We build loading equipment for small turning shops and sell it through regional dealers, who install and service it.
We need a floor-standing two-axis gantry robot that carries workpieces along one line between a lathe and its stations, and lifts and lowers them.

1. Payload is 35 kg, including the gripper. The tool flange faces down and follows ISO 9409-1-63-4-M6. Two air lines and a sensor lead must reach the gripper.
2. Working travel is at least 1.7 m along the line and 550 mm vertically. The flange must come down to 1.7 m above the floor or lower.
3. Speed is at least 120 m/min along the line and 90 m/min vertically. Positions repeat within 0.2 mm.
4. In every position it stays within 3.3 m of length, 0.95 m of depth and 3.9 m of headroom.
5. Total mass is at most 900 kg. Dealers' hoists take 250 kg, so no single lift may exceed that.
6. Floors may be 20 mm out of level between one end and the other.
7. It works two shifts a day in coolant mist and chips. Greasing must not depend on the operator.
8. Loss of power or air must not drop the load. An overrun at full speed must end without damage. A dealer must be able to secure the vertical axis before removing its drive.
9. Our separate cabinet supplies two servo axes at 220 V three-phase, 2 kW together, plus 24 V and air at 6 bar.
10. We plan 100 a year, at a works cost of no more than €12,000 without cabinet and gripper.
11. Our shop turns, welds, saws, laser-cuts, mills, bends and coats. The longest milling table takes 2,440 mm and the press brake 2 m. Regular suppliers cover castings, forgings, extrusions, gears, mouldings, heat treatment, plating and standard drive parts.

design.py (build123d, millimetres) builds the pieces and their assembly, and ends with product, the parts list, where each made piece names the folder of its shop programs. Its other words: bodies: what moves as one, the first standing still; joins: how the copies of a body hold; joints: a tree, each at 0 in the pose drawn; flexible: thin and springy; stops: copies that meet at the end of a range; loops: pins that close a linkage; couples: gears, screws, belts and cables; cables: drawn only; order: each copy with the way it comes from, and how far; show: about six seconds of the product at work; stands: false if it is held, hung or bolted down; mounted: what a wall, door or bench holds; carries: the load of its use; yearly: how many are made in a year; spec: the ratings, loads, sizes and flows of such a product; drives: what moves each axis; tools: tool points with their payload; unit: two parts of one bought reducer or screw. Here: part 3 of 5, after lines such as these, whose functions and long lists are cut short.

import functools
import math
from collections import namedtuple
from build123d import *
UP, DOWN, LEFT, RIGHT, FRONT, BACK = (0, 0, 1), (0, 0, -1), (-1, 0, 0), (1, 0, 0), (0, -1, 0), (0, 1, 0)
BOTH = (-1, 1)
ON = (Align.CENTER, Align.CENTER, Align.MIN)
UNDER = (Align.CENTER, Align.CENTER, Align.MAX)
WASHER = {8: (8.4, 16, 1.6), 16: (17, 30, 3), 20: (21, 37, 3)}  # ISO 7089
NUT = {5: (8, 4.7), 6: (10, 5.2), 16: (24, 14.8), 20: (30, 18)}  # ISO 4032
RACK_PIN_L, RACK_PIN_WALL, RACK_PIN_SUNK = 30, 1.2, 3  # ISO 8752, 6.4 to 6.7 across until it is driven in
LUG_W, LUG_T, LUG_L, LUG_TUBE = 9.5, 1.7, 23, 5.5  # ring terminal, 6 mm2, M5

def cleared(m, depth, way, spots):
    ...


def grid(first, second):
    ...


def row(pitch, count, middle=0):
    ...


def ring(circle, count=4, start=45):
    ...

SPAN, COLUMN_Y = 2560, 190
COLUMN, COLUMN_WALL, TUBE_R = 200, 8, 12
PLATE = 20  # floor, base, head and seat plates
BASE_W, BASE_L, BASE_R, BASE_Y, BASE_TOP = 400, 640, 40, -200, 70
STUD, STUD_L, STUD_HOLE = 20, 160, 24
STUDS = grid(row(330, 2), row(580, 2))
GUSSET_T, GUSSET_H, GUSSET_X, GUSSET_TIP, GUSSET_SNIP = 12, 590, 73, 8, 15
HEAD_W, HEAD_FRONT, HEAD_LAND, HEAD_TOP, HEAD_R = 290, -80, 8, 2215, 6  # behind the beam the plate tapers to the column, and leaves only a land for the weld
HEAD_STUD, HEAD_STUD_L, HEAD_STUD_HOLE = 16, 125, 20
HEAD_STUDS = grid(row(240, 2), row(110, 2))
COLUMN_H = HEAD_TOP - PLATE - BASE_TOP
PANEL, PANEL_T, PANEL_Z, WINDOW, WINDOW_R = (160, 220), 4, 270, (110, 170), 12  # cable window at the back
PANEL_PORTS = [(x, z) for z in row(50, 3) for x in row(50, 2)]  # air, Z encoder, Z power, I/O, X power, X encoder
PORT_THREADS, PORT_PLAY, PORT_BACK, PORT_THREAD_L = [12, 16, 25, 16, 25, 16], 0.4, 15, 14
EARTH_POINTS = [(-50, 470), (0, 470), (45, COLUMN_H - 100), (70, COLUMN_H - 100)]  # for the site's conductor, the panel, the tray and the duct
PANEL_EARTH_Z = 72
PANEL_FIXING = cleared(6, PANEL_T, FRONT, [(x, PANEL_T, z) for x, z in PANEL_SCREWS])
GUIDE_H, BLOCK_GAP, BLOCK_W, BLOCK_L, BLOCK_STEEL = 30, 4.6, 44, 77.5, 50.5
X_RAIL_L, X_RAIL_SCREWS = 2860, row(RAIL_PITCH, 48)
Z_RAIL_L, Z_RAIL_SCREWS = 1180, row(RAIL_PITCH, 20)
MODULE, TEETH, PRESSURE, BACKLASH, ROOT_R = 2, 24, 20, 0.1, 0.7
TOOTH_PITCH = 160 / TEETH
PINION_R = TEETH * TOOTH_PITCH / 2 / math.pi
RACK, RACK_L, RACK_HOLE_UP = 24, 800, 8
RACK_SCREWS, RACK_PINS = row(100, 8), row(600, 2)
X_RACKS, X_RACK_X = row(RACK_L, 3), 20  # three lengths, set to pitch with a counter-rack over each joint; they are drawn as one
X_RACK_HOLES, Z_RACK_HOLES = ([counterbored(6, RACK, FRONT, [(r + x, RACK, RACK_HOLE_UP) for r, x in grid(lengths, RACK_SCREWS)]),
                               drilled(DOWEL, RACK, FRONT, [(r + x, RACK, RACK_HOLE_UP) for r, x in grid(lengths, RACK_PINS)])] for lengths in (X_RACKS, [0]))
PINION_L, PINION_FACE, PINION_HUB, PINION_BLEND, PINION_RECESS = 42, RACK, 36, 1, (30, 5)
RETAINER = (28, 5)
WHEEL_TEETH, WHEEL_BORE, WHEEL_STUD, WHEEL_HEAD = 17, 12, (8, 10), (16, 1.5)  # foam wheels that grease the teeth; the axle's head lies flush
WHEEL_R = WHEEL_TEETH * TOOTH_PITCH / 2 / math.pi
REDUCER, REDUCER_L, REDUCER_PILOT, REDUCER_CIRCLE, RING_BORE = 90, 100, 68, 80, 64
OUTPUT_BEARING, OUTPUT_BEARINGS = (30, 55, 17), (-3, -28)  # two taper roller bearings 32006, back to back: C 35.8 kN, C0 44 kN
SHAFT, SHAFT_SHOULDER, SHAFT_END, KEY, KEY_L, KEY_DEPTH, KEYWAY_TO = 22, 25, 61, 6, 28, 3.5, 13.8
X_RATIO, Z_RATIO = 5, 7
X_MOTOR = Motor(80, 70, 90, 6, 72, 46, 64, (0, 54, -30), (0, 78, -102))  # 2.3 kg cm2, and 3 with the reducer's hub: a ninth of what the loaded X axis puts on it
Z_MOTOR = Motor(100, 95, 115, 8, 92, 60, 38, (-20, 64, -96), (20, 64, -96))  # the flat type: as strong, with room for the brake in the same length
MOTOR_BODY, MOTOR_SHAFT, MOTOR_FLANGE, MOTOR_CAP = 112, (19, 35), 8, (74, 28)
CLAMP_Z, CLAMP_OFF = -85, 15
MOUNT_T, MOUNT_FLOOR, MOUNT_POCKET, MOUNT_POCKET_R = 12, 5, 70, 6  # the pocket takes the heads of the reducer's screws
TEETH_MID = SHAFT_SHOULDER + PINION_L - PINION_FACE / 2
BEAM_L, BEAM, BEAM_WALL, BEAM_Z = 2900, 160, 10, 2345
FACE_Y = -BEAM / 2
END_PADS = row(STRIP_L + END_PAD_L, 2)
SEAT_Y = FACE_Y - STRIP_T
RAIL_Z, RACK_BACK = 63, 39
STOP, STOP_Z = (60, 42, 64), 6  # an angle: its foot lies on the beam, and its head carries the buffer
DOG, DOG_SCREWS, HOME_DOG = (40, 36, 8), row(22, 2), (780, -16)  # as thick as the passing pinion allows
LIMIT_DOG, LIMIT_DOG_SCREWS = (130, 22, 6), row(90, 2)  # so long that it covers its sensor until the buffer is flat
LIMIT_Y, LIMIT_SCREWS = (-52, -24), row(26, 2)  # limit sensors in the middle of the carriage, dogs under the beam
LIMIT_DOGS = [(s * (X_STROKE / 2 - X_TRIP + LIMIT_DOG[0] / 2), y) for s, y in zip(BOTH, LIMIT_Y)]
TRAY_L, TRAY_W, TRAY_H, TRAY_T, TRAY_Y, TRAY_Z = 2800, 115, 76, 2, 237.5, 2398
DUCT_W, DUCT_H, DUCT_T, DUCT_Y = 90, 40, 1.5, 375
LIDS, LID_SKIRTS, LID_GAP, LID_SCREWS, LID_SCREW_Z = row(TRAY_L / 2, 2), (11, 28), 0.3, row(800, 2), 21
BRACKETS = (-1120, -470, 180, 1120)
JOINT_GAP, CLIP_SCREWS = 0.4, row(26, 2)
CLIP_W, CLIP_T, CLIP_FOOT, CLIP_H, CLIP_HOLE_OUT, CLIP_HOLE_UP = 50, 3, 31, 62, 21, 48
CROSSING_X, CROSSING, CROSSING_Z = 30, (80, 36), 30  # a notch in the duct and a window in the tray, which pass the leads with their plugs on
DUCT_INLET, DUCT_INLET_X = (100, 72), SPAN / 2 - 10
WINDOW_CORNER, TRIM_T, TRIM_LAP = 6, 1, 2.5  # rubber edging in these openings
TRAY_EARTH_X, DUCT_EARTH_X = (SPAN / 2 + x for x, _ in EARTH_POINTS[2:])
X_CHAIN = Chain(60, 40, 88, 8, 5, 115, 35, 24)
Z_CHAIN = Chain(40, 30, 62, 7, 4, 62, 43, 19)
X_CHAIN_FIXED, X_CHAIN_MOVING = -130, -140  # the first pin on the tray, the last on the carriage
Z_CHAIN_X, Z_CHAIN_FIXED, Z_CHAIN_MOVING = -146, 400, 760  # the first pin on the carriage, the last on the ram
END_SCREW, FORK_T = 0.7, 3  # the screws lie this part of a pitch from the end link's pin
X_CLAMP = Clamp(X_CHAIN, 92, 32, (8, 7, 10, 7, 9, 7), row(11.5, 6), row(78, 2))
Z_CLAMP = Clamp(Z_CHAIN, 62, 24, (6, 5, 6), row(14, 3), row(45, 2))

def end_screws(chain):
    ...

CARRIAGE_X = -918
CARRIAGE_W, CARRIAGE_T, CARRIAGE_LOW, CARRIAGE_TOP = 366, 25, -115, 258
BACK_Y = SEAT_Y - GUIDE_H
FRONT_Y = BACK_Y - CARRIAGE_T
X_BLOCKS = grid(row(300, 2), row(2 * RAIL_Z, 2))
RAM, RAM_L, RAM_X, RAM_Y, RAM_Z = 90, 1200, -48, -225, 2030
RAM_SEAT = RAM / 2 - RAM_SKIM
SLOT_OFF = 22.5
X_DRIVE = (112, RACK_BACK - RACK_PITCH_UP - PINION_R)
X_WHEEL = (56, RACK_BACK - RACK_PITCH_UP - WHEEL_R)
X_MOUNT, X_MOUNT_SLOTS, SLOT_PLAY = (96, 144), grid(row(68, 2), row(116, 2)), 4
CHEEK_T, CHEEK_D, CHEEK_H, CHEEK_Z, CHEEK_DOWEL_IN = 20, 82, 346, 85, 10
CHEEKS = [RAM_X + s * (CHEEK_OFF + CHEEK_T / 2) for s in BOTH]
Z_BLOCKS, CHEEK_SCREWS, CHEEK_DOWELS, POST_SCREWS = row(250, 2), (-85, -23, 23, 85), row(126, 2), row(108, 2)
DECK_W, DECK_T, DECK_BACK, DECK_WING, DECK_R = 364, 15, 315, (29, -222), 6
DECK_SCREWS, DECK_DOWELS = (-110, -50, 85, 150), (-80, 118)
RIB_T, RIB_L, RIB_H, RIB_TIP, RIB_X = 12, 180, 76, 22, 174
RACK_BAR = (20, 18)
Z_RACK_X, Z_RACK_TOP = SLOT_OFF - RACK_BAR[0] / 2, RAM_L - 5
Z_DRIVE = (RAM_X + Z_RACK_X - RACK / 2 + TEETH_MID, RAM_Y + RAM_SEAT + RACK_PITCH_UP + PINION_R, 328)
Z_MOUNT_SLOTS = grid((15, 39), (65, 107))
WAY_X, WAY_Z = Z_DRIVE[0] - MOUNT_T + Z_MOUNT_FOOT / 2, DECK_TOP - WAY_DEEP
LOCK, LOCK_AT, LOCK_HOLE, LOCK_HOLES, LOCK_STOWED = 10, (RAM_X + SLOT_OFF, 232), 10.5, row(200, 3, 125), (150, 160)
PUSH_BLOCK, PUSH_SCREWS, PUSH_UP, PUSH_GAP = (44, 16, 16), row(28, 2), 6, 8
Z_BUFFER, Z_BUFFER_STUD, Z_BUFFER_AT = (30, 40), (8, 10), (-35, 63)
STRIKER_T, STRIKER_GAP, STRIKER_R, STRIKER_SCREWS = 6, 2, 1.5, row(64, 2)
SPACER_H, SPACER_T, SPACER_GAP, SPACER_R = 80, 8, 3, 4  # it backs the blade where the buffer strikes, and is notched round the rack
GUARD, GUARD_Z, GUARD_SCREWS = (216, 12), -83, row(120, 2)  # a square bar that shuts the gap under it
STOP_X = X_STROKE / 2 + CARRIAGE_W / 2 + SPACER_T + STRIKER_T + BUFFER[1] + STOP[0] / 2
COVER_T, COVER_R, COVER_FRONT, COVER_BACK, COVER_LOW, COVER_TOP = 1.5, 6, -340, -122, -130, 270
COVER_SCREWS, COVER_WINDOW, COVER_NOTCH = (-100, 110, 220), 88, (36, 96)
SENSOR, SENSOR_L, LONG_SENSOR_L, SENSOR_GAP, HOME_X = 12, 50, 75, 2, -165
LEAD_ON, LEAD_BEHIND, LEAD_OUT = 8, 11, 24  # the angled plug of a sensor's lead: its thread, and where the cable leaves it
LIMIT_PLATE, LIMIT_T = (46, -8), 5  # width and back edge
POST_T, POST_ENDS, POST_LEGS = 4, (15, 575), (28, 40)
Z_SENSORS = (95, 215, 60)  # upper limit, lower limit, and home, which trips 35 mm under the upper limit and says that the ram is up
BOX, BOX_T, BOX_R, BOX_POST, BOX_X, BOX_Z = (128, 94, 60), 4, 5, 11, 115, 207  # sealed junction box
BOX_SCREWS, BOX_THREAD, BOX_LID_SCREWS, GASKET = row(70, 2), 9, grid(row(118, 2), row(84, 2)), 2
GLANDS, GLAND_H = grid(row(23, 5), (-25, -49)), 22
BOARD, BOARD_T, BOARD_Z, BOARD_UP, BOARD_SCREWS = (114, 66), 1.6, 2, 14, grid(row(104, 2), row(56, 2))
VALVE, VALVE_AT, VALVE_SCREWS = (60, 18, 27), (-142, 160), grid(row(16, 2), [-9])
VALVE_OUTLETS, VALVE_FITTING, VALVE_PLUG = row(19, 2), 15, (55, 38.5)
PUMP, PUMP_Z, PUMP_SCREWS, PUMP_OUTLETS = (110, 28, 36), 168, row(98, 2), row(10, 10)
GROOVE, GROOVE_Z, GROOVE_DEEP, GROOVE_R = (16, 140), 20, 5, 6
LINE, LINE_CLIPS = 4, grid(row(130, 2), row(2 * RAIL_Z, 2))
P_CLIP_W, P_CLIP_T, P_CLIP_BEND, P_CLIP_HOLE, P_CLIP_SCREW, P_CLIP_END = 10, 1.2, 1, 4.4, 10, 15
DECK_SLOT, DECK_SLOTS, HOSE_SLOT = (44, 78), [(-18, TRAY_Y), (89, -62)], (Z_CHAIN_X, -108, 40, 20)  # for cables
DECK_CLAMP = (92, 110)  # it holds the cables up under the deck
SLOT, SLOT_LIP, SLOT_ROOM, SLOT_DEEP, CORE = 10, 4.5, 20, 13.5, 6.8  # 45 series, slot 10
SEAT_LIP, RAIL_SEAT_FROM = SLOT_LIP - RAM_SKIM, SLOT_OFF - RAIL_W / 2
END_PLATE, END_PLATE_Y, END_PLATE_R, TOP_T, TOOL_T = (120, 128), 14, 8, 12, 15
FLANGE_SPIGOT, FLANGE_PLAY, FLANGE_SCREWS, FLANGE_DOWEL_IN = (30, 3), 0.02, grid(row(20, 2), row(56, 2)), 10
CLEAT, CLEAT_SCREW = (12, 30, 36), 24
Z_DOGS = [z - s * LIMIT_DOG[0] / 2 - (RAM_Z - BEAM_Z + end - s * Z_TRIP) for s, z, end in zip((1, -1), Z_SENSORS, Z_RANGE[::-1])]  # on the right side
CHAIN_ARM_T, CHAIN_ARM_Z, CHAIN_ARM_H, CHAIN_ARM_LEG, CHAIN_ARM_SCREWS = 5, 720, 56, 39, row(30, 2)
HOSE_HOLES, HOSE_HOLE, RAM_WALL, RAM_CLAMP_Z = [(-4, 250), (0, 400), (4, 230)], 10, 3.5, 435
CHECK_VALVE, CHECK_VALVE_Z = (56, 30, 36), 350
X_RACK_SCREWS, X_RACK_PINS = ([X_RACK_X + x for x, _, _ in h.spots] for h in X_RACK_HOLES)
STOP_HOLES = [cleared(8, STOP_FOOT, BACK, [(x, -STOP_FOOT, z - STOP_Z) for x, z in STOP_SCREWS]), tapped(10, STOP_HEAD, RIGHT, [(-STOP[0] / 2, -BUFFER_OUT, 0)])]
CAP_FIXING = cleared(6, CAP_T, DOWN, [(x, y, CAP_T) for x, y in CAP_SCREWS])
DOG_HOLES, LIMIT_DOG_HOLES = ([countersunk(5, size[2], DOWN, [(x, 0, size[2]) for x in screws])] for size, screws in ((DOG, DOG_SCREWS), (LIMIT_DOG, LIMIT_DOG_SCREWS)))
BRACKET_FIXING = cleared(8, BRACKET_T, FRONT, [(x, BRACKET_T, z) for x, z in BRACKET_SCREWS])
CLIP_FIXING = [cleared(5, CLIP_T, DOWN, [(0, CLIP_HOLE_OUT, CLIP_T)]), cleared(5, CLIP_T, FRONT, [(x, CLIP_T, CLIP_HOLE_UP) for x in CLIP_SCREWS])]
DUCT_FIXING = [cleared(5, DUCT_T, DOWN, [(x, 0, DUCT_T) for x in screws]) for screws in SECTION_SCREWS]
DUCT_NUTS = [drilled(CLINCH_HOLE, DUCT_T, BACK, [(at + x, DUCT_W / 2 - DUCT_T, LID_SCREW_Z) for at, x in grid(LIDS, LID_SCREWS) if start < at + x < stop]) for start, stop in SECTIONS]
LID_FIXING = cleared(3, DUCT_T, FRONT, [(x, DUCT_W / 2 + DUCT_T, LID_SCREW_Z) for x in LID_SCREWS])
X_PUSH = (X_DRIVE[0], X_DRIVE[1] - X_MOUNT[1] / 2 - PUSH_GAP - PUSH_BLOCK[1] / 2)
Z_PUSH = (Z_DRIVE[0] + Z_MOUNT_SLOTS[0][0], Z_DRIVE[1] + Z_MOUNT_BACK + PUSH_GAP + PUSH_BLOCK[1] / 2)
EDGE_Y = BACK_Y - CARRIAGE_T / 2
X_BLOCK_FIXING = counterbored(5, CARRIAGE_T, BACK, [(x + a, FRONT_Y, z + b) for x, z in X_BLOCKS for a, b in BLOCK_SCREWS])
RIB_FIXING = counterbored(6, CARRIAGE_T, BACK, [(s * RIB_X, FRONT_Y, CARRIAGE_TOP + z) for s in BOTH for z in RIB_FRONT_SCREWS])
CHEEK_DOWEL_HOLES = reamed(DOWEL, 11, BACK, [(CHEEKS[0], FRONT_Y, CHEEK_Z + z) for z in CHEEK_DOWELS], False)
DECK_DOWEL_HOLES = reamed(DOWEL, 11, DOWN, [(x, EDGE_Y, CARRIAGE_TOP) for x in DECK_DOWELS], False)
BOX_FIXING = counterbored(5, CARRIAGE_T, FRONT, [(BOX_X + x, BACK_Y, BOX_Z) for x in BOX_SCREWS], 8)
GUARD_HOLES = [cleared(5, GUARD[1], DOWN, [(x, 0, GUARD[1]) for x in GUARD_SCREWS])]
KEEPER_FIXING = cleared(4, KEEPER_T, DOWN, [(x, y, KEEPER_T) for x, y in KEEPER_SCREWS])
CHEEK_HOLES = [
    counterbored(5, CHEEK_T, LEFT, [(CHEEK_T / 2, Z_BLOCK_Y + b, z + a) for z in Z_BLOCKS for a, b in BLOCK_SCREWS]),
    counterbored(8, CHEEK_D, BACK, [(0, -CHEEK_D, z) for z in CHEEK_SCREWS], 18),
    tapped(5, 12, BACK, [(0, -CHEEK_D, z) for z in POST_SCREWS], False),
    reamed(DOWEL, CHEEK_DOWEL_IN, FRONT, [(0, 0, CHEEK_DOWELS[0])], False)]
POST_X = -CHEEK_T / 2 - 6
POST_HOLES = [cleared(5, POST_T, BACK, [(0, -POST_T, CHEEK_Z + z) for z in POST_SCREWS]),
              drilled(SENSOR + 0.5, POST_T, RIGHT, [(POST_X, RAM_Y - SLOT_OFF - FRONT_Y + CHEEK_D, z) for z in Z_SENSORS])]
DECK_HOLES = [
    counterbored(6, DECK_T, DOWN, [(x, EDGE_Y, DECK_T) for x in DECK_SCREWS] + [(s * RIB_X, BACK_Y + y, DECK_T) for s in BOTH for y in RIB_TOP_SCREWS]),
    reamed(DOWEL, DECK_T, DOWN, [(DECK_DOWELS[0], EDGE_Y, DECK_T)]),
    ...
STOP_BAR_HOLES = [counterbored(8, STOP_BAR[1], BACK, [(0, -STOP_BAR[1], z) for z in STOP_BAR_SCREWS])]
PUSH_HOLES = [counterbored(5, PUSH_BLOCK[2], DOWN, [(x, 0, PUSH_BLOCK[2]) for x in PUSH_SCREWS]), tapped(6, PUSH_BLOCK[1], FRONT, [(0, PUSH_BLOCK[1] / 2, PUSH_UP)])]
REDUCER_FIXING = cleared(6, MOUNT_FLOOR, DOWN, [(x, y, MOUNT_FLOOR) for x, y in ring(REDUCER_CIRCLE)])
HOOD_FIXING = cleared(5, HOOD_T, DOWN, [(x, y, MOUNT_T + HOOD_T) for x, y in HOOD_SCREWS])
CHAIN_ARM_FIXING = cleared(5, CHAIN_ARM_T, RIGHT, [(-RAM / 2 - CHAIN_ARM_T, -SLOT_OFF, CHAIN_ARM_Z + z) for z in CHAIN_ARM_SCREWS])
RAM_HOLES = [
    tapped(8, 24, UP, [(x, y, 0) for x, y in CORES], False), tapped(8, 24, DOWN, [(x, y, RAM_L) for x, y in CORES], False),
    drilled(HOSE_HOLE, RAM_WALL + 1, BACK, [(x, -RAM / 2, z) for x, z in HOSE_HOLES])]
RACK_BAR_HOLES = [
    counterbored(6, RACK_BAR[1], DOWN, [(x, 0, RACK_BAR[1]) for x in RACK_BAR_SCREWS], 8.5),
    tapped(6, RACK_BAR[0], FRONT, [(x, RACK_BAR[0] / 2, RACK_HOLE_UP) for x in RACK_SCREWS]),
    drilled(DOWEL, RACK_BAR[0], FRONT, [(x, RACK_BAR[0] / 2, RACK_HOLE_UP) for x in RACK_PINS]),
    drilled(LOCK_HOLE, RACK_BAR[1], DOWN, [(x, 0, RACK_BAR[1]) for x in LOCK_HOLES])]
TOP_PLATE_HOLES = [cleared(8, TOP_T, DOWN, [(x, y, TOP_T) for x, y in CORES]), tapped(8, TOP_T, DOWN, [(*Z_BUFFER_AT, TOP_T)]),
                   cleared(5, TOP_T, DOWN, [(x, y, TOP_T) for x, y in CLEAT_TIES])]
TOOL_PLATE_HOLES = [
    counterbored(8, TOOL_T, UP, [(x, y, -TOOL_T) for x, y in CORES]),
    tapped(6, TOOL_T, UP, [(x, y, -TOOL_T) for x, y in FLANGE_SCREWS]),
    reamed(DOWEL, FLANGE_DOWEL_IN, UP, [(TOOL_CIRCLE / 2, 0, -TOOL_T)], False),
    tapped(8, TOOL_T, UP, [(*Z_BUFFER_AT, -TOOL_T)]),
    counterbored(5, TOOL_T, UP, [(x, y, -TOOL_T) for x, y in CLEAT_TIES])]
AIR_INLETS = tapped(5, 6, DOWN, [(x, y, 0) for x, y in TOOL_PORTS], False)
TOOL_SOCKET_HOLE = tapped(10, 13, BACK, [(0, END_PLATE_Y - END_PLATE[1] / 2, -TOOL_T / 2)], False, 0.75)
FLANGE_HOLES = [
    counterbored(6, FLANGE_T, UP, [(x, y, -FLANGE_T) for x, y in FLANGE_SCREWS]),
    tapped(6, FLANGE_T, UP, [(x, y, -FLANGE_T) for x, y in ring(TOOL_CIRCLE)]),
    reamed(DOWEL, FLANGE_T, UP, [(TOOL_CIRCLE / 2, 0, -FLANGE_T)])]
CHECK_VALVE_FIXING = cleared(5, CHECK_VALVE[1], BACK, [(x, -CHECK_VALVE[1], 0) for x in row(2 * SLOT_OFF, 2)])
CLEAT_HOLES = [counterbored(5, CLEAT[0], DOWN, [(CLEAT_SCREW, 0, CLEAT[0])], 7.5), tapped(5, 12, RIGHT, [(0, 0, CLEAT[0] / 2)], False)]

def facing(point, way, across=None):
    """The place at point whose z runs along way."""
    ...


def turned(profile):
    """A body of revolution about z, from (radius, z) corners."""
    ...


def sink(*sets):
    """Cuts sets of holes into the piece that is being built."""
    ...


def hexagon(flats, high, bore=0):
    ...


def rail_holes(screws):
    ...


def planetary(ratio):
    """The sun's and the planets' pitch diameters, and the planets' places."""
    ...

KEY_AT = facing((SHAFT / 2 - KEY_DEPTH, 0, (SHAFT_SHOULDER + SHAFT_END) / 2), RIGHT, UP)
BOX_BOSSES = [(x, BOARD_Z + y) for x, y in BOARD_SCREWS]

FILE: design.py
def edge_trim(size, wall, notch=False):
    """Round an opening in a sheet that lies from z = 0 to wall; in a notch, only round the half toward +y."""
    with BuildPart() as trim:
        for low, high, more, mode in ((-TRIM_T, 0, TRIM_LAP, Mode.ADD), (0, wall, 0, Mode.ADD), (wall, wall + TRIM_T, TRIM_LAP, Mode.ADD), (-TRIM_T, wall + TRIM_T, -TRIM_T, Mode.SUBTRACT)):
            with BuildSketch(Plane.XY.offset(low)):
                RectangleRounded(size[0] + 2 * more, size[1] + 2 * more, WINDOW_CORNER + more)
            extrude(amount=high - low, mode=mode)
        if notch:
            split(bisect_by=Plane.XZ, keep=Keep.BOTTOM)
    return trim.part


def make_air_inlet():
    with BuildPart() as fitting:
        add(hexagon(17, 3))
        add(turned([(0, -PORT_BACK), (6, -PORT_BACK), (6, 3), (7, 3), (7, 20), (0, 20)]))
        add(turned([(0, -PORT_BACK), (4.05, -PORT_BACK), (4.05, -3), (3, -3), (3, 5), (4.05, 5), (4.05, 20), (0, 20)]), mode=Mode.SUBTRACT)
    return fitting.part


def make_gland():
    with BuildPart() as gland:
        add(hexagon(15, 3.5))
        add(turned([(0, -8), (6, -8), (6, 5.5), (8.35, 5.5), (8.35, 16), (7.9, 17.2), (6, GLAND_H), (0, GLAND_H)]))
        Cylinder(3.6, 60, mode=Mode.SUBTRACT)
    return gland.part


def socket(thread, flats, barrel, out, behind):
    """A panel socket: a thread behind its hexagon, a keyed barrel in front."""
    with BuildPart() as body:
        add(hexagon(flats, 3))
        add(turned([(0, -behind), (thread / 2, -behind), (thread / 2, 1), (barrel / 2, 1), (barrel / 2, out), (0.35 * barrel, out), (0.35 * barrel, 1), (0, 1)]))
        with Locations((0.33 * barrel, 0, 1)):
            Box(0.12 * barrel, 1.2, out - 1, align=ON)
    return body.part


def rear_socket(thread, flats, barrel, out):
    """Moulded onto its lead and put through the panel from behind, where its hexagon bears on z = 0; its nut is outside."""
    r, back = barrel / 2, PANEL_T - PORT_BACK
    with BuildPart() as body:
        add(Pos(0, 0, -3) * hexagon(flats, 3))
        add(turned([(0, back), (r, back), (r, 0), (thread / 2, 0), (thread / 2, PORT_THREAD_L), (r, PORT_THREAD_L), (r, out), (0.7 * r, out), (0.7 * r, out - 9), (0, out - 9)]))
        with Locations((0.33 * barrel, 0, out)):
            Box(0.12 * barrel, 1.2, 9, align=UNDER)
    return body.part


def make_air_fitting():
    with BuildPart() as fitting:
        add(hexagon(12, 6))
        add(turned([(0, -4), (2.5, -4), (2.5, 6), (5.5, 6), (5.5, 18), (0, 18)]))
        add(turned([(0, -4), (1, -4), (1, 6), (3.05, 6), (3.05, 18), (0, 18)]), mode=Mode.SUBTRACT)
    return fitting.part


def make_air_valve():
    """Origin in the middle of the face that it is screwed to: outlets above, supply and silencers below, coil to the right."""
    long, deep, high = VALVE
    with BuildPart() as valve:
        Box(*VALVE, align=(Align.CENTER, Align.MIN, Align.CENTER))
        with Locations((-long / 2 - 5, deep / 2, 0)):
            Box(long + 43, deep - 1, high - 1, align=(Align.MIN, Align.CENTER, Align.CENTER))  # end cover, pilot and coil
        with Locations(facing((long / 2 + 38, deep / 2, 0), RIGHT)):
            Cylinder(6, 8, align=ON)
        with Locations((VALVE_PLUG[0], deep / 2, 0)):
            Box(16, 16, VALVE_PLUG[1] - 8, align=ON)
            Cylinder(5, VALVE_PLUG[1], align=ON)
        with Locations(*[(x, deep / 2, high / 2) for x in VALVE_OUTLETS]):
            Cylinder(6, VALVE_FITTING, align=ON)
        with Locations(*[(x, deep / 2, -high / 2) for x in row(16, 3)]):
            Cylinder(6.5, VALVE_FITTING, align=UNDER)
        sink(cleared(3, deep, BACK, [(x, 0, z) for x, z in VALVE_SCREWS]))
    return valve.part


def make_check_valve():
    """Origin in the middle of the face that it is screwed to. Each line stays shut toward the gripper until the other has pressure."""
    with BuildPart() as valve:
        Box(*CHECK_VALVE, align=(Align.CENTER, Align.MAX, Align.CENTER))
        with Locations(*[(x, -CHECK_VALVE[1] / 2, 0) for x in Z_CLAMP.places[::2]]):
            Cylinder(6, CHECK_VALVE[2] + 2 * VALVE_FITTING)
        with Locations(facing((0, -CHECK_VALVE[1], 0), FRONT)):
            Cylinder(4, 4, align=ON)  # the button that lets the air out by hand
        sink(CHECK_VALVE_FIXING)
    return valve.part


def make_grease_pump():
    """A ten-way metering block; the pump and its cartridge stand out behind."""
    with BuildPart() as pump:
        Box(*PUMP, align=(Align.CENTER, Align.MIN, Align.CENTER))
        add(facing((0, PUMP[1], 12), BACK) * turned([(0, 0), (30, 0), (30, 40), (27, 40), (27, 110), (23, 114), (0, 114)]))
        with Locations(*[(x, 16, -PUMP[2] / 2) for x in PUMP_OUTLETS]):
            Cylinder(4, 10, align=UNDER)
        sink(cleared(5, PUMP[1], BACK, [(x, 0, 0) for x in PUMP_SCREWS]))
    return pump.part


# ================================================================ Where the copies sit, in the order of assembly
PLACES, BODIES, JOINS = {}, {"frame": []}, []


def copies(name, body, *places):
    """Notes the places and the body of some copies of a piece, and gives their names."""
    known = PLACES.setdefault(name, [])
    names = [f"{name}-{len(known) + k + 1}" for k in range(len(places))]
    known.extend(places)
    BODIES.setdefault(body, []).extend(names)
    return names


def put(name, body, places, way=None, travel=40):
    """Steps that bring copies in from way; screws, nuts and pins come along their own z."""
    steps = {}
    for copy, place in zip(copies(name, body, *places), places):
        toward = tuple(round(v, 4) + 0.0 for v in (way or place.z_axis.direction))
        steps.setdefault(toward, {"put": [], "from": toward, "travel": travel})["put"].append(copy)
    return list(steps.values())


def together(names, way, travel):
    return [{"put": names, "from": way, "travel": travel}]


def bench(name, steps, way, travel):
    """What is built aside and brought in as one."""
    return [{"group": name, "steps": steps}, *together(["@" + name], way, travel)]


def heads(base, h, lift=0):
    """The places of the screws that go into the holes h of a piece at base."""
    down = (h.sink[1] or 0 if h.sink else 0) - lift
    return [base * facing(Vector(spot) + Vector(h.way) * down, -Vector(h.way)) for spot in h.spots]


def join(how, firsts, seconds):
    JOINS.extend([a, b, how] for a in firsts for b in seconds)


def last(name, count=1):
    return [f"{name}-{len(PLACES[name]) - k}" for k in range(count)][::-1]


def meshed(centre, axis, rack_at, radius):
    """The place of a right-handed wheel at centre, turned so that a tooth stands in a gap of the rack."""
    along, toward = rack_at.x_axis.direction, -rack_at.z_axis.direction
    turn = math.remainder((rack_at.position - Vector(centre)).dot(along), TOOTH_PITCH) / radius
    return facing(centre, axis, toward * math.cos(turn) + along * math.sin(turn))


COLUMNS = [Pos(s * SPAN / 2, COLUMN_Y, BASE_TOP) for s in BOTH]
HEADS = [Pos(s * SPAN / 2, 0, HEAD_TOP) for s in BOTH]
BEAM_AT, FACE_AT = Pos(0, 0, BEAM_Z), Pos(0, FACE_Y, BEAM_Z)
CARRIAGE_AT = Pos(CARRIAGE_X, 0, BEAM_Z)
RAM_AT = Pos(CARRIAGE_X + RAM_X, RAM_Y, RAM_Z)
DECK_AT = CARRIAGE_AT * Pos(0, 0, CARRIAGE_TOP)
TRAY_AT, DUCT_AT = Pos(0, TRAY_Y, TRAY_Z), Pos(0, DUCT_Y, TRAY_Z)
PANELS = [c * Pos(0, COLUMN / 2, PANEL_Z) for c in COLUMNS]
COLUMN_EARTHS = [facing((x, COLUMN / 2, z), BACK, UP if z > COLUMN_H / 2 else DOWN) for x, z in EARTH_POINTS]
EARTHED = [PANELS[1] * facing((0, PANEL_T, PANEL_EARTH_Z), BACK, UP), TRAY_AT * facing((TRAY_EARTH_X, 0, 0), DOWN, BACK), DUCT_AT * facing((DUCT_EARTH_X, 0, 0), DOWN, FRONT)]
X_RACK_AT = facing((X_RACK_X, SEAT_Y, BEAM_Z + RACK_BACK), DOWN, RIGHT)
Z_RACK_AT = RAM_AT * facing((Z_RACK_X, RAM_SEAT, Z_RACK_TOP - RACK_L / 2), BACK, DOWN)
X_DRIVE_AT = CARRIAGE_AT * facing((X_DRIVE[0], FRONT_Y - MOUNT_T, X_DRIVE[1]), BACK, RIGHT)
Z_DRIVE_AT = CARRIAGE_AT * facing(Z_DRIVE, LEFT, UP)
BOX_AT = CARRIAGE_AT * facing((BOX_X, FRONT_Y, BOX_Z), FRONT, RIGHT)
X_WHEEL_AT = meshed((CARRIAGE_X + X_WHEEL[0], SEAT_Y - RACK / 2, BEAM_Z + X_WHEEL[1]), BACK, X_RACK_AT, WHEEL_R)


def shaft_place(drive, rack_at):
    return meshed((drive * Pos(0, 0, TEETH_MID)).position, drive.z_axis.direction, rack_at, PINION_R) * Pos(0, 0, -TEETH_MID)


X_SHAFT_AT, Z_SHAFT_AT = shaft_place(X_DRIVE_AT, X_RACK_AT), shaft_place(Z_DRIVE_AT, Z_RACK_AT)
Z_TOOTH = (Z_SHAFT_AT.x_axis.direction.get_signed_angle(Vector(BACK), Vector(RIGHT)) + 180 / TEETH) % (360 / TEETH) - 180 / TEETH
Z_WHEEL_AT = Z_DRIVE_AT * Pos(0, PINION_R + WHEEL_R, TEETH_MID) * Rot(0, 0, -90 + (180 - Z_TOOTH * TEETH) / WHEEL_TEETH)

def column(k):
    """Welded in a jig with 8 mm fillets, 6 mm at the head, painted, then set on its studs and levelled."""
    at, base = COLUMNS[k], COLUMNS[k] * Pos(0, BASE_Y, 0)
    studs = [base * Pos(x, y, 0) for x, y in STUDS]
    steps = put("Floor plate", "frame", [base * Pos(0, 0, -BASE_TOP)], UP)
    steps += put("Levelling stud", "frame", [s * Pos(0, 0, STUD_L - BASE_TOP) for s in studs])
    join("glue", last("Levelling stud", len(studs)), last("Floor plate"))  # high-strength threadlocker takes up the thread's play
    steps += put("Levelling nut", "frame", [s * Pos(0, 0, -PLATE - WASHER[STUD][2] - NUT[STUD][1]) for s in studs], travel=STUD_L)
    steps += put("Levelling washer", "frame", [s * Pos(0, 0, -PLATE - WASHER[STUD][2]) for s in studs], travel=STUD_L)
    welded = put("Base plate", "frame", [base * Pos(0, 0, -PLATE)]) + put("Column tube", "frame", [at])
    welded += put("Head plate", "frame", [HEADS[k] * Pos(0, 0, -PLATE)])
    welded += put("Front gusset", "frame", [at * facing((s * GUSSET_X, -COLUMN / 2, 0), LEFT, FRONT) for s in BOTH], FRONT, 450)
    for s in BOTH:
        welded += put("Side gusset", "frame", [at * facing((s * COLUMN / 2, 0, 0), (0, -s, 0), (s, 0, 0))], (s, 0, 0), 120)
    welded += put("Head gusset", "frame", [at * facing((s * GUSSET_X, -COLUMN / 2, COLUMN_H), RIGHT, FRONT) for s in BOTH], FRONT, 200)
    join("weld", last("Base plate"), last("Column tube") + last("Front gusset", 2) + last("Side gusset", 2))
    join("weld", last("Column tube"), last("Head plate") + last("Front gusset", 2) + last("Side gusset", 2) + last("Head gusset", 2))
    join("weld", last("Head plate"), last("Head gusset", 2))
    steps += bench(f"column {k + 1}", welded, UP, STUD_L)
    steps += put("Levelling washer", "frame", studs, travel=110)
    for n, side in grid(range(2), (studs[::2], studs[1::2])):
        steps += put("Levelling nut", "frame", [s * Pos(0, 0, WASHER[STUD][2] + n * NUT[STUD][1]) for s in side], travel=110)
    panel_steps = bench("socket panel", sockets(), BACK, 40) if k else put("Blank panel", "frame", [PANELS[k]], BACK)
    return steps + panel_steps + put("Panel screw", "frame", heads(PANELS[k], PANEL_FIXING))


def sockets():
    """No two are keyed alike. Each comes out backward on its lead, and the lead then lifts out of column, duct and chain whole."""
    steps = put("Socket panel", "frame", [PANELS[1]], BACK)
    inlet, *ports = [PANELS[1] * facing((x, 0, z), BACK) for x, z in PANEL_PORTS]
    steps += put("Air inlet", "frame", [inlet * Pos(0, 0, PANEL_T)]) + put("Socket nut M12", "frame", [inlet * facing((0, 0, 0), DOWN)])
    for name, m, at in zip(("Z encoder socket", "Z power socket", "Signal socket", "Power socket", "Encoder socket"), PORT_THREADS[1:], ports):
        steps += put(name, "frame", [at], FRONT) + put(f"Socket nut M{m}", "frame", [at * Pos(0, 0, PANEL_T)])
    return steps


def earthing():
    """Panel, tray and duct each have a lead of their own from the right column. The left lengths of tray and duct
    are bonded through the bracket that they share with the right ones: the seats of all their screws are left bare."""
    lugs = [COLUMNS[1] * at for at in COLUMN_EARTHS[1:]] + EARTHED
    spare = [COLUMNS[0] * at for at in COLUMN_EARTHS] + [COLUMNS[1] * COLUMN_EARTHS[0]]
    steps = put("Earth lug", "frame", lugs, travel=20) + put("Earth screw", "frame", [at * Pos(0, 0, LUG_T) for at in lugs] + spare, travel=20)
    return steps + put("Tray nut", "frame", [at * facing((0, 0, -wall), DOWN) for at, wall in zip(EARTHED[1:], (TRAY_T, DUCT_T))], travel=15)


def beam():
    """Strips and pads are stitch-welded from the middle outward. The beam goes out to be stress-relieved at 600 C and straightened to 1 mm.
    Rail and rack seats are then milled from end to end in one setting. Last, the beam is slid along, and each pad is skimmed flush with them."""
    ends = [BEAM_AT * facing((s * BEAM_L / 2, 0, 0), (s, 0, 0), BACK) for s in BOTH]
    studs = [h * Pos(x, y, 0) for h in HEADS for x, y in HEAD_STUDS]
    seat, thick, high = BEAM_Z - BEAM / 2 - HEAD_TOP, WASHER[HEAD_STUD][2], NUT[HEAD_STUD][1]
    welded = put("Beam tube", "frame", [BEAM_AT])
    for name, x in (("Upper strip", 0), ("Lower strip", 0), *zip(("End pad left", "End pad right"), END_PADS)):
        welded += put(name, "frame", [FACE_AT * Pos(x, 0, 0)], FRONT)
        join("weld", last("Beam tube"), last(name))
    welded += put("Beam seat", "frame", [h * Pos(0, 0, seat - PLATE) for h in HEADS], DOWN) + put("Diaphragm", "frame", ends)
    join("weld", last("Beam tube"), last("Beam seat", 2) + last("Diaphragm", 2))
    on_studs = bench("beam weldment", welded, UP, 10) + put("Head stud", "frame", [s * Pos(0, 0, seat - 1) for s in studs], DOWN)
    on_studs += put("Head jam nut", "frame", [s * facing((0, 0, seat - PLATE), DOWN) for s in studs], travel=115)
    on_studs += put("Head nut", "frame", [s * Pos(0, 0, thick) for s in studs], DOWN, 110)
    steps = put("Column bush", "frame", [HEADS[1] * Pos(0, COLUMN_Y, 0)]) + put("Head washer", "frame", studs) + bench("beam", on_studs, UP, 120)
    join("press", last("Column bush"), last("Head plate"))
    under = [s * facing((0, 0, -PLATE), DOWN) for s in studs]
    steps += put("Head washer", "frame", under, travel=65)
    for n in range(2):
        steps += put("Head nut", "frame", [u * Pos(0, 0, thick + n * high) for u in under], travel=65)
    return steps + put("End cap", "frame", ends) + put("Cap screw", "frame", [p for e in ends for p in heads(e, CAP_FIXING)])


def rack_pins(body, at, holes):
    """Their holes are drilled through the rack once it is set and screwed down."""
    return put("Rack pin", body, [at * facing((x, y - RACK_PIN_SUNK, z), BACK, RIGHT) for x, y, z in holes.spots])


def x_guides():
    rails = [facing((0, SEAT_Y, BEAM_Z + s * RAIL_Z), FRONT, RIGHT) for s in BOTH]
    steps = put("X rail", "frame", rails) + put("X rail screw", "frame", [p for r in rails for p in heads(r, rail_holes(X_RAIL_SCREWS))])
    for s in BOTH:  # the grease nipples face each other
        blocks = [CARRIAGE_AT * facing((x, SEAT_Y, z), FRONT, (-s, 0, 0)) for x, z in X_BLOCKS if x * s > 0]
        steps += put("X block", "carriage", blocks, (s, 0, 0), X_RAIL_L / 2 - s * blocks[0].position.X + BLOCK_L)
    steps += put("X rack", "frame", [X_RACK_AT], FRONT) + put("X rack screw", "frame", heads(X_RACK_AT, X_RACK_HOLES[0])) + rack_pins("frame", X_RACK_AT, X_RACK_HOLES[1])
    for pin in last("Rack pin", len(X_RACK_PINS)):
        join("press", [pin], last("X rack") + last("Upper strip"))
    home, limits = FACE_AT * facing((HOME_DOG[0], 0, HOME_DOG[1]), FRONT, RIGHT), [BEAM_AT * facing((x, y, -BEAM / 2), DOWN, RIGHT) for x, y in LIMIT_DOGS]
    steps += put("Dog", "frame", [home]) + put("Limit dog", "frame", limits)
    steps += put("Dog screw", "frame", heads(home, DOG_HOLES[0]) + [p for at in limits for p in heads(at, LIMIT_DOG_HOLES[0])])
    for s in BOTH:
        at = Pos(s * STOP_X, SEAT_Y, BEAM_Z + STOP_Z) * Rot(0, 90 - 90 * s, 0)
        stop = put("Stop block", "frame", [at], FRONT) + put("X buffer", "frame", heads(at, STOP_HOLES[1]))
        steps += bench(f"stop {s:+}", stop, FRONT, 80) + put("Stop screw", "frame", heads(at, STOP_HOLES[0]), travel=80)
    return steps


def tray():
    brackets = [Pos(x, BEAM / 2, TRAY_Z) for x in BRACKETS]
    steps = put("Tray bracket", "frame", brackets, BACK) + put("Bracket screw", "frame", [p for b in brackets for p in heads(b, BRACKET_FIXING)])
    clips = [TRAY_AT * Pos(x, s * TRAY_W / 2, 0) * Rot(0, 0, 90 - 90 * s) for x in BRACKETS for s in BOTH]
    steps += put("Tray left", "frame", [TRAY_AT]) + put("Tray right", "frame", [TRAY_AT]) + put("Tray clip", "frame", clips, UP, 90)
    steps += put("Clip screw", "frame", [p for c in clips for p in heads(c, CLIP_FIXING[0])])
    steps += put("Tray screw", "frame", [p for c in clips for p in heads(c, CLIP_FIXING[1])], travel=20)
    steps += put("Tray nut", "frame", [c * facing((x, -TRAY_T, CLIP_HOLE_UP), FRONT) for c in clips for x in CLIP_SCREWS], travel=15)
    for name, nuts in zip(("Duct left", "Duct right"), DUCT_NUTS):
        steps += bench(name.lower(), put(name, "frame", [DUCT_AT]) + put("Clinch nut", "frame", heads(DUCT_AT, nuts), travel=10), UP, 90)
        join("press", last("Clinch nut", len(nuts.spots)), last(name))
    steps += put("Tray trim", "frame", [TRAY_AT * facing((CROSSING_X, TRAY_W / 2, CROSSING_Z), FRONT, RIGHT)], travel=10)
    steps += put("Duct trim", "frame", [DUCT_AT * facing((CROSSING_X, -DUCT_W / 2, CROSSING_Z), BACK, RIGHT)], travel=10)
    join("glue", last("Duct trim"), last("Duct left"))
    steps += put("Inlet trim", "frame", [DUCT_AT * Pos(DUCT_INLET_X, 0, 0)], travel=10) + earthing()
    steps += put("Clip screw", "frame", [p for h in DUCT_FIXING for p in heads(DUCT_AT, h)], travel=60)
    lids = [DUCT_AT * Pos(x, 0, 0) for x in LIDS]
    return steps + put("Duct lid", "frame", lids, travel=70) + put("Lid screw", "frame", [p for lid in lids for p in heads(lid, LID_FIXING)])


def drive(axis, at, shaft, ratio, size, roll):
    """Reducer, mount, pinion and motor, built on the bench; roll turns the motor's plugs to their side."""
    pinion, rotor, motor = f"{axis} pinion", f"{axis} rotor", at * Pos(0, 0, -REDUCER_L) * Rot(0, 0, roll)
    unit = [c for part in ("front", "ring", "adapter", "seal", "input bearing") for c in copies(f"{axis} reducer {part}", "carriage", at)]
    unit += copies(f"{axis} reducer bearing", "carriage", *[at * Pos(0, 0, z) for z in OUTPUT_BEARINGS]) + copies(f"{axis} reducer carrier", pinion, shaft)
    unit += copies(f"{axis} reducer planet", pinion, *[shaft * Pos(x, y, 0) for x, y in planetary(ratio)[2]]) + copies(f"{axis} reducer sun", rotor, at)
    steps = together(unit, UP, 10) + put(f"{axis} mount", "carriage", [at], travel=60) + put("Reducer screw", "carriage", heads(at, REDUCER_FIXING))
    steps += put("Key", pinion, [shaft * KEY_AT], travel=8) + put("Pinion", pinion, [shaft * Pos(0, 0, SHAFT_SHOULDER)])
    floor = SHAFT_SHOULDER + PINION_L - PINION_RECESS[1]
    steps += put("Retainer", pinion, [shaft * Pos(0, 0, floor)]) + put("Pinion screw", pinion, [shaft * Pos(0, 0, floor + RETAINER[1])])
    unit = [c for part in ("case", "stator", "front bearing") + ("brake",) * (axis == "Z") for c in copies(f"{axis} motor {part}", "carriage", motor)]
    unit += [c for part in ("rear bearing", "encoder", "cap") for c in copies(f"{axis} motor {part}", "carriage", motor * Pos(0, 0, -MOTOR_BODY))]
    unit += [c for part, (x, _, z) in (("power", size.power), ("encoder", size.encoder)) for c in copies(f"{axis} motor {part} plug", "carriage", motor * Pos(x, 0, z))]
    unit += copies(f"{axis} motor rotor", rotor, motor)
    steps += together(unit, tuple(round(v) for v in -at.z_axis.direction), 60)
    steps += put({"X": "Motor screw", "Z": "Z motor screw"}[axis], "carriage", [motor * facing((x, y, -MOTOR_FLANGE), DOWN) for x, y in ring(size.circle)], travel=MOTOR_BODY + MOTOR_CAP[1])
    steps += put("Clamp screw", rotor, [at * facing((CLAMP_OFF, 7, CLAMP_Z), BACK)], travel=60)
    join("clamp", last(f"{axis} reducer sun"), last(f"{axis} motor rotor"))
    return steps


def push_screw(at):
    """The block, and the screw with its lock nut that pushes a mount toward the rack."""
    tip = PUSH_BLOCK[1] / 2 + PUSH_GAP
    steps = put("Push block", "carriage", [at]) + put("Push block screw", "carriage", heads(at, PUSH_HOLES[0]))
    screw = put("Push screw", "carriage", [at * facing((0, 35 - tip, PUSH_UP), BACK)])
    screw += put("Push nut", "carriage", [at * facing((0, PUSH_BLOCK[1] / 2, PUSH_UP), BACK)], tuple(round(v) for v in -at.y_axis.direction))
    return steps + bench(f"push screw {len(PLACES['Push screw'])}", screw, tuple(round(v) for v in at.y_axis.direction), 40)


def slotted_screws(name, places):
    return put("Mount washer", "carriage", places) + put(name, "carriage", [p * Pos(0, 0, WASHER[8][2]) for p in places])


def sensors(name, places, long, plate):
    """Sensors whose faces lie at places, locked by a nut on each side of a plate that spans the given depths behind the face."""
    steps = put("Sensor nut", "carriage", [p * Pos(0, 0, -plate[0]) for p in places], travel=8) if len(plate) > 1 else []
    back = tuple(round(v) for v in -places[0].z_axis.direction)
    steps += put(name, "carriage", places, back, long)
    steps += put("Sensor nut", "carriage", [p * facing((0, 0, -plate[-1]), DOWN) for p in places], travel=35)
    return steps + put("Sensor plug", "carriage", [p * Pos(0, 0, -long) for p in places], back, 2 * LEAD_ON)


def junction_box():
    """It is screwed on from behind; its glands are screwed into its wall, so it has no way in for mist or chips."""
    steps = put("Junction box", "carriage", [BOX_AT]) + put("Box fixing screw", "carriage", heads(CARRIAGE_AT, BOX_FIXING))
    steps += put("Gland", "carriage", [BOX_AT * facing((x, -BOX[1] / 2, -y), FRONT, UP) for x, y in GLANDS], travel=15)
    steps += put("Junction board", "carriage", [BOX_AT * Pos(0, BOARD_Z, BOARD_UP)], travel=70)
    steps += put("Box screw", "carriage", [BOX_AT * Pos(x, y, BOARD_UP + BOARD_T) for x, y in BOX_BOSSES], travel=60)
    lid = BOX_AT * Pos(0, 0, BOX[2])
    steps += together(copies("Box lid", "carriage", lid) + copies("Box gasket", "carriage", lid), FRONT, 40)
    return steps + put("Box lid screw", "carriage", [lid * Pos(x, y, BOX_T) for x, y in BOX_LID_SCREWS])


def carriage():
    # Every screw that rides on carriage or ram is set with medium threadlocker; these joins are not listed
    c, front = CARRIAGE_AT, CARRIAGE_AT * Pos(0, FRONT_Y, 0)
    wheel = together(copies("X wheel axle", "carriage", c * facing((X_WHEEL[0], BACK_Y, X_WHEEL[1]), BACK)) + copies("X grease wheel", "X wheel", X_WHEEL_AT), BACK, 40)
    plate = put("Carriage plate", "carriage", [c]) + wheel
    ribs = [c * Pos(s * RIB_X, BACK_Y, CARRIAGE_TOP) for s in BOTH]
    plate += put("Rib", "carriage", ribs, BACK) + put("Rib screw", "carriage", heads(c, RIB_FIXING))
    valve, pump = c * Pos(VALVE_AT[0], BACK_Y, VALVE_AT[1]), c * Pos(0, BACK_Y, PUMP_Z)
    plate += put("Air valve", "carriage", [valve], BACK) + put("Valve screw", "carriage", [valve * facing((x, VALVE[1], z), BACK) for x, z in VALVE_SCREWS])
    plate += put("Grease pump", "carriage", [pump], BACK) + put("Pump screw", "carriage", [pump * facing((x, PUMP[1], 0), BACK) for x in PUMP_SCREWS], travel=50)
    guard = c * facing((0, BACK_Y, GUARD_Z), BACK, RIGHT)
    plate += put("Finger guard", "carriage", [guard]) + put("Guard screw", "carriage", heads(guard, GUARD_HOLES[0]))
    keeper, clips = c * facing((0, BACK_Y, GROOVE_Z), BACK, RIGHT), [c * facing((x, BACK_Y, z), BACK, UP) for x, z in LINE_CLIPS]
    plate += put("Line keeper", "carriage", [keeper]) + put("Line clip", "carriage", clips)
    plate += put("Line screw", "carriage", heads(keeper, KEEPER_FIXING) + [at * Pos(P_CLIP_SCREW, 0, 2 * P_CLIP_T + 0.2) for at in clips])
    plate += put("Deck dowel", "carriage", [p * Pos(0, 0, -10) for p in heads(c, DECK_DOWEL_HOLES)])
    join("press", last("Deck dowel", len(DECK_DOWELS)), last("Carriage plate"))
    plate += put("Deck", "carriage", [DECK_AT]) + put("Deck screw", "carriage", heads(DECK_AT, DECK_HOLES[0]))
    plate += put("Deck trim", "carriage", [DECK_AT * Pos(x, y, 0) for x, y in DECK_SLOTS], travel=20)
    plate += clamped("X cable clamp", X_CLAMP, "carriage", DECK_AT * facing((*DECK_CLAMP, 0), DOWN, BACK), "Tray clamp screw")
    plate += put("Lock screw", "carriage", [DECK_AT * Pos(*LOCK_STOWED, DECK_T)], travel=65)
    for s in BOTH:
        seat = CARRIAGE_W / 2 + SPACER_T
        plate += put("Striker spacer", "carriage", [c * facing((s * (seat - SPACER_T / 2) - SPACER_T / 2, 0, 0), RIGHT, BACK)], (s, 0, 0))
        plate += put("Striker", "carriage", [c * facing((s * (seat + STRIKER_T / 2) - STRIKER_T / 2, 0, 0), RIGHT, BACK)], (s, 0, 0))
        plate += put("Striker screw", "carriage", [c * facing((s * (seat + STRIKER_T), EDGE_Y, z), (s, 0, 0)) for z in STRIKER_SCREWS])
    steps = bench("carriage", plate, FRONT, 480) + put("X block screw", "carriage", heads(c, X_BLOCK_FIXING))
    steps += put("Cheek dowel", "carriage", [p * Pos(0, 0, -11) for p in heads(c, CHEEK_DOWEL_HOLES)])  # m6 in H7, shut in by the cheek
    cheeks = [front * Pos(x, 0, CHEEK_Z) * Rot(0, 90 - 90 * s, 0) for s, x in zip(BOTH, CHEEKS)]
    steps += put("Cheek", "carriage", cheeks, FRONT) + put("Cheek screw", "carriage", [p for k in cheeks for p in heads(k, CHEEK_HOLES[1])], travel=110)
    bar = front * Pos(RAM_X + Z_BUFFER_AT[0], 0, 0)
    steps += put("Stop bar", "carriage", [bar], FRONT) + put("Stop bar screw", "carriage", heads(bar, STOP_BAR_HOLES[0]), travel=55)
    steps += bench("ram", ram(), FRONT, 160)
    steps += put("Z block screw", "carriage", [p for k in cheeks for p in heads(k, CHEEK_HOLES[0])], travel=30)
    x_drive = bench("X drive", drive("X", X_DRIVE_AT, X_SHAFT_AT, X_RATIO, X_MOTOR, 180), FRONT, 100)
    x_drive[1] = {"put": ["@X drive"], "path": [[0, 0, -4.8], [0, -100, 0]]}
    steps += x_drive + slotted_screws("X mount screw", [X_DRIVE_AT * facing((x, y, 0), DOWN) for x, y in X_MOUNT_SLOTS])
    steps += push_screw(front * facing((X_PUSH[0], 0, X_PUSH[1]), FRONT, LEFT))
    z_drive = drive("Z", Z_DRIVE_AT, Z_SHAFT_AT, Z_RATIO, Z_MOTOR, -90)
    z_drive += together(copies("Z wheel axle", "carriage", Z_DRIVE_AT * Pos(0, PINION_R + WHEEL_R, MOUNT_T)) + copies("Z grease wheel", "Z wheel", Z_WHEEL_AT), LEFT, 60)
    z_drive += put("Pinion hood", "carriage", [Z_DRIVE_AT], travel=70) + put("Hood screw", "carriage", heads(Z_DRIVE_AT, HOOD_FIXING), travel=70)
    steps += [{"group": "Z drive", "steps": z_drive}, {"put": ["@Z drive"], "path": [[0, 30, 0], [0, 0, 30], [0, 460, 0]]}]
    steps += slotted_screws("Z mount screw", [c * Pos(Z_DRIVE[0] + x, Z_DRIVE[1] + y, WAY_Z + MOUNT_T) for x, y in Z_MOUNT_SLOTS])
    return steps + push_screw(c * Pos(*Z_PUSH, WAY_Z))


def ram():
    r = RAM_AT
    steps = put("Ram", "ram", [r]) + put("Grommet", "ram", heads(r, RAM_HOLES[2]), travel=20)
    ends = [r * facing((s * RAM / 2, -SLOT_OFF, z), (s, 0, 0), way) for s in BOTH for z, way in ((0, UP), (RAM_L, DOWN))]
    dogs = [r * facing((RAM / 2, -SLOT_OFF, z), RIGHT, UP) for z in Z_DOGS]
    nuts = [r * facing((-RAM / 2, -SLOT_OFF, CHAIN_ARM_Z + z), LEFT, UP) for z in CHAIN_ARM_SCREWS] + [at * Pos(CLEAT_SCREW, 0, 0) for at in ends]
    nuts += [at * Pos(x, 0, 0) for at in dogs for x in LIMIT_DOG_SCREWS]
    nuts += [r * facing((s * SLOT_OFF, -RAM / 2, z), FRONT, UP) for s, z in grid(BOTH, (RAM_CLAMP_Z, CHECK_VALVE_Z))]
    for at in sorted(nuts, key=lambda at: abs(at.position.Z - RAM_Z - CHAIN_ARM_Z)):
        way = UP if at.position.Z > RAM_Z + CHAIN_ARM_Z else DOWN
        steps += put("Slot nut", "ram", [at * Pos(0, 0, -SLOT_LIP)], way, abs(at.position.Z - RAM_Z - RAM_L * (way == UP)) + 20)
    rails = [r * facing((s * RAM_SEAT, SLOT_OFF, RAM_L / 2), (s, 0, 0), UP) for s in BOTH]
    steps += put("Rail nut bar", "ram", [p * Pos(0, 0, -SEAT_LIP) for p in rails], UP, RAM_L) + put("Z rail", "ram", rails)
    steps += put("Z rail screw", "ram", [p for at in rails for p in heads(at, rail_holes(Z_RAIL_SCREWS))])
    bar = Z_RACK_AT * Pos(0, -RACK_BAR[0] / 2, 0)
    steps += put("Rack nut bar", "ram", [bar * Pos(0, 0, -SEAT_LIP)], UP, RACK_L + 20) + put("Rack bar", "ram", [bar])
    steps += put("Rack bar screw", "ram", heads(bar, RACK_BAR_HOLES[0])) + put("Z rack", "ram", [Z_RACK_AT], LEFT)
    steps += put("Z rack screw", "ram", heads(Z_RACK_AT, Z_RACK_HOLES[0])) + rack_pins("ram", Z_RACK_AT, Z_RACK_HOLES[1])
    join("press", last("Rack pin", len(RACK_PINS)), last("Z rack") + last("Rack bar"))
    for way, z in zip(BOTH, Z_BLOCKS):
        blocks = [CARRIAGE_AT * facing((RAM_X + s * RAM_SEAT, RAM_Y + SLOT_OFF, CHEEK_Z + z), (s, 0, 0), (0, 0, -way)) for s in BOTH]
        steps += put("Z block", "carriage", blocks, (0, 0, way), RAM_L / 2 - way * (blocks[0].position.Z - RAM_Z - RAM_L / 2) + BLOCK_L)
    top = r * Pos(0, 0, RAM_L)
    steps += bench("top plate", put("Top plate", "ram", [top]) + put("Z buffer", "ram", [top * facing((*Z_BUFFER_AT, 0), DOWN)]), UP, 60)
    steps += put("Top washer", "ram", heads(top, TOP_PLATE_HOLES[0])) + put("Top screw", "ram", heads(top, TOP_PLATE_HOLES[0], WASHER[8][2]))
    tool = put("Tool plate", "ram", [r]) + put("Z buffer", "ram", [r * Pos(*Z_BUFFER_AT, 0)]) + put("Air fitting", "ram", heads(r, AIR_INLETS))
    tool += put("Tool socket", "ram", [r * facing(TOOL_SOCKET_HOLE.spots[0], FRONT, RIGHT)])
    tool += put("Flange dowel", "ram", heads(r, TOOL_PLATE_HOLES[2], -FLANGE_DOWEL_IN))
    join("press", last("Flange dowel"), last("Tool plate"))
    steps += bench("tool plate", tool, DOWN, 60) + put("Tool plate screw", "ram", heads(r, TOOL_PLATE_HOLES[0]))
    flange, valve = r * Pos(0, 0, -TOOL_T), r * Pos(0, -RAM / 2, CHECK_VALVE_Z)
    steps += put("Tool flange", "ram", [flange], DOWN) + put("Flange screw", "ram", heads(flange, FLANGE_HOLES[0]))
    steps += put("Check valve", "ram", [valve], FRONT) + put("Check valve screw", "ram", heads(valve, CHECK_VALVE_FIXING), travel=50)
    steps += clamped("Z cable clamp", Z_CLAMP, "ram", r * facing((0, -RAM / 2, RAM_CLAMP_Z), FRONT, UP), "Ram clamp screw")
    steps += put("Limit dog", "ram", dogs) + put("Z dog screw", "ram", [p for at in dogs for p in heads(at, LIMIT_DOG_HOLES[0])])
    steps += put("Cleat", "ram", ends) + put("Cleat screw", "ram", [p for e in ends for p in heads(e, CLEAT_HOLES[0])])
    steps += put("Tie screw", "ram", heads(top, TOP_PLATE_HOLES[2]) + heads(r, TOOL_PLATE_HOLES[4]))
    return steps + put("Chain arm", "ram", [r], LEFT) + put("Chain arm screw", "ram", heads(r, CHAIN_ARM_FIXING))


# Where the sensors' faces lie on the carriage; x is the way that each one's lead leaves it.
HOME_TIP = FACE_Y - DOG[2] - SENSOR_GAP
X_TIP, Z_TIP = -BEAM / 2 - LIMIT_DOG[2] - SENSOR_GAP, RAM_X + RAM / 2 + LIMIT_DOG[2] + SENSOR_GAP
HOME_SENSOR_AT = facing((HOME_X, HOME_TIP, HOME_DOG[1]), BACK, UP)
X_SENSORS_AT = [facing((0, y, X_TIP), UP, (1, -1, 0)) for y in LIMIT_Y]

*Z_LIMITS_AT, Z_HOME_AT = [facing((Z_TIP, RAM_Y - SLOT_OFF, z), LEFT, way) for z, way in zip(Z_SENSORS, (BACK, DOWN, FRONT))]


def electrics():
    c, front = CARRIAGE_AT, CARRIAGE_AT * Pos(0, FRONT_Y, 0)
    steps = junction_box() + sensors("Home sensor", [c * HOME_SENSOR_AT], LONG_SENSOR_L, [HOME_TIP - FRONT_Y])
    at, near = c * Pos(0, 0, CARRIAGE_LOW), X_TIP - CARRIAGE_LOW
    limits = put("Limit plate", "carriage", [at]) + sensors("Sensor", [c * p for p in X_SENSORS_AT], SENSOR_L, [near, near + LIMIT_T])
    steps += bench("X limits", limits, DOWN, 50) + put("Sensor plate screw", "carriage", [at * facing((x, EDGE_Y, -LIMIT_T), DOWN) for x in LIMIT_SCREWS])
    at, near = front * Pos(CHEEKS[1], -CHEEK_D, 0), CHEEKS[1] + POST_X - Z_TIP
    post = put("Sensor post", "carriage", [at]) + sensors("Sensor", [c * p for p in Z_LIMITS_AT], SENSOR_L, [near, near + POST_T])
    post += sensors("Home sensor", [c * Z_HOME_AT], LONG_SENSOR_L, [near, near + POST_T])
    return steps + bench("Z sensors", post, FRONT, 90) + put("Sensor plate screw", "carriage", heads(at, POST_HOLES[0]))


def cover():
    screws = [CARRIAGE_AT * facing((s * (CARRIAGE_W / 2 + COVER_T), EDGE_Y, z), (s, 0, 0)) for s in BOTH for z in COVER_SCREWS]
    return put("Cover", "carriage", [CARRIAGE_AT], FRONT, 300) + put("Cover screw", "carriage", screws)


# ================================================================ Drag chains: each link is a body, each pin a hinge
def chain_pins(chain, end):
    """The pins in the loop's plane, when the last one has come back to end: out along the fixed run, round the bend, and back."""
    r, bend = chain.radius, (chain.links * chain.pitch - math.pi * chain.radius + end) / 2

    def point(run):
        turn = min(max((run - bend) / r, 0), math.pi)
        return min(run, bend) + r * math.sin(turn) - max(run - bend - math.pi * r, 0), r - r * math.cos(turn)

    for _ in range(6):
        run, pins = 0, [(0, 0)]
        for _ in range(chain.links):
            run += chain.pitch
            for _ in range(3):
                run += chain.pitch - math.dist(pins[-1], point(run))
            pins.append(point(run))
        bend += (end - pins[-1][0]) / 2
    return pins


def chain_headings(chain, end):
    """Each link's heading in degrees, from the fixed end link to the moving one."""
    pins = chain_pins(chain, end)
    return [0, *[math.degrees(math.atan2(abs(b[1] - a[1]), b[0] - a[0])) for a, b in zip(pins, pins[1:])], 180]


# axis: the chain, its first pin's place, where its last pin is, the sense of the axis along it, and the bodies at its ends
LOOPS = {
    "X": (X_CHAIN, facing((X_CHAIN_FIXED, TRAY_Y, TRAY_Z + TRAY_T + X_CHAIN.height / 2), UP, LEFT), X_CHAIN_FIXED - CARRIAGE_X - X_CHAIN_MOVING, -1, "frame", "carriage"),
    "Z": (Z_CHAIN, CARRIAGE_AT * facing((Z_CHAIN_X, FRONT_Y + Z_CHAIN.height / 2, Z_CHAIN_FIXED), FRONT, UP), RAM_Z + Z_CHAIN_MOVING - BEAM_Z - Z_CHAIN_FIXED, 1, "carriage", "ram")}


@functools.cache
def chain_links(axis):
    """The body and the place of each link, with the two end links."""
    chain, first, end, _, fixed, moving = LOOPS[axis]
    bodies = [fixed, *[f"{axis} link {k + 1}" for k in range(chain.links)], moving]
    pins = [(-chain.pitch, 0), *chain_pins(chain, end)]
    return [(body, first * Location((s, 0, t), (0, -heading, 0))) for body, (s, t), heading in zip(bodies, pins, chain_headings(chain, end))]


def chain_bends(axis, travel):
    chain, _, end, sense, *_ = LOOPS[axis]
    headings = chain_headings(chain, end + sense * travel)
    return [b - a for a, b in zip(headings, headings[1:])]


def chain_hinges(axis):
    links, bends = chain_links(axis), chain_bends(axis, 0)
    pins = [{"at": at.position, "axis": -at.y_axis.direction} for _, at in links[1:]]
    hinges = [{"name": f"{axis} pin {k + 1}", "type": "hinge", "on": a[0], "moves": b[0], **pin, "limp": True, "range": [-round(bend, 5), round(LOOPS[axis][0].bend - bend, 5)]}
              for k, (a, b, pin, bend) in enumerate(zip(links[:-2], links[1:], pins, bends))]
    return hinges, {"between": [links[-2][0], links[-1][0]], **pins[-1]}


def chain(axis, floors, fixings):
    spec, links = LOOPS[axis][0], chain_links(axis)
    steps = []
    for (body, at), name, floor, screw, along in zip((links[-1], links[0]), ("moving", "fixed"), floors[::-1], fixings[::-1], (END_SCREW, 1 - END_SCREW)):
        way = tuple(round(v) for v in at.z_axis.direction * -floor)
        screws = [at * facing((along * spec.pitch, y, floor * (spec.height / 2 - spec.bar)), (0, 0, -floor)) for y in end_screws(spec)]
        steps += put(f"{axis} chain {name} end", body, [at], way, 45) + put(screw, body, screws, travel=30)
    return steps + [{"put": copies(f"{axis} chain link", body, at), "in_place": "opened"} for body, at in links[1:-1]]


def clamped(name, clamp, body, at, screw):
    return put(name, body, [at], travel=45) + put(screw, body, [at * Pos(0, y, clamp.height) for y in clamp.screws], travel=60)
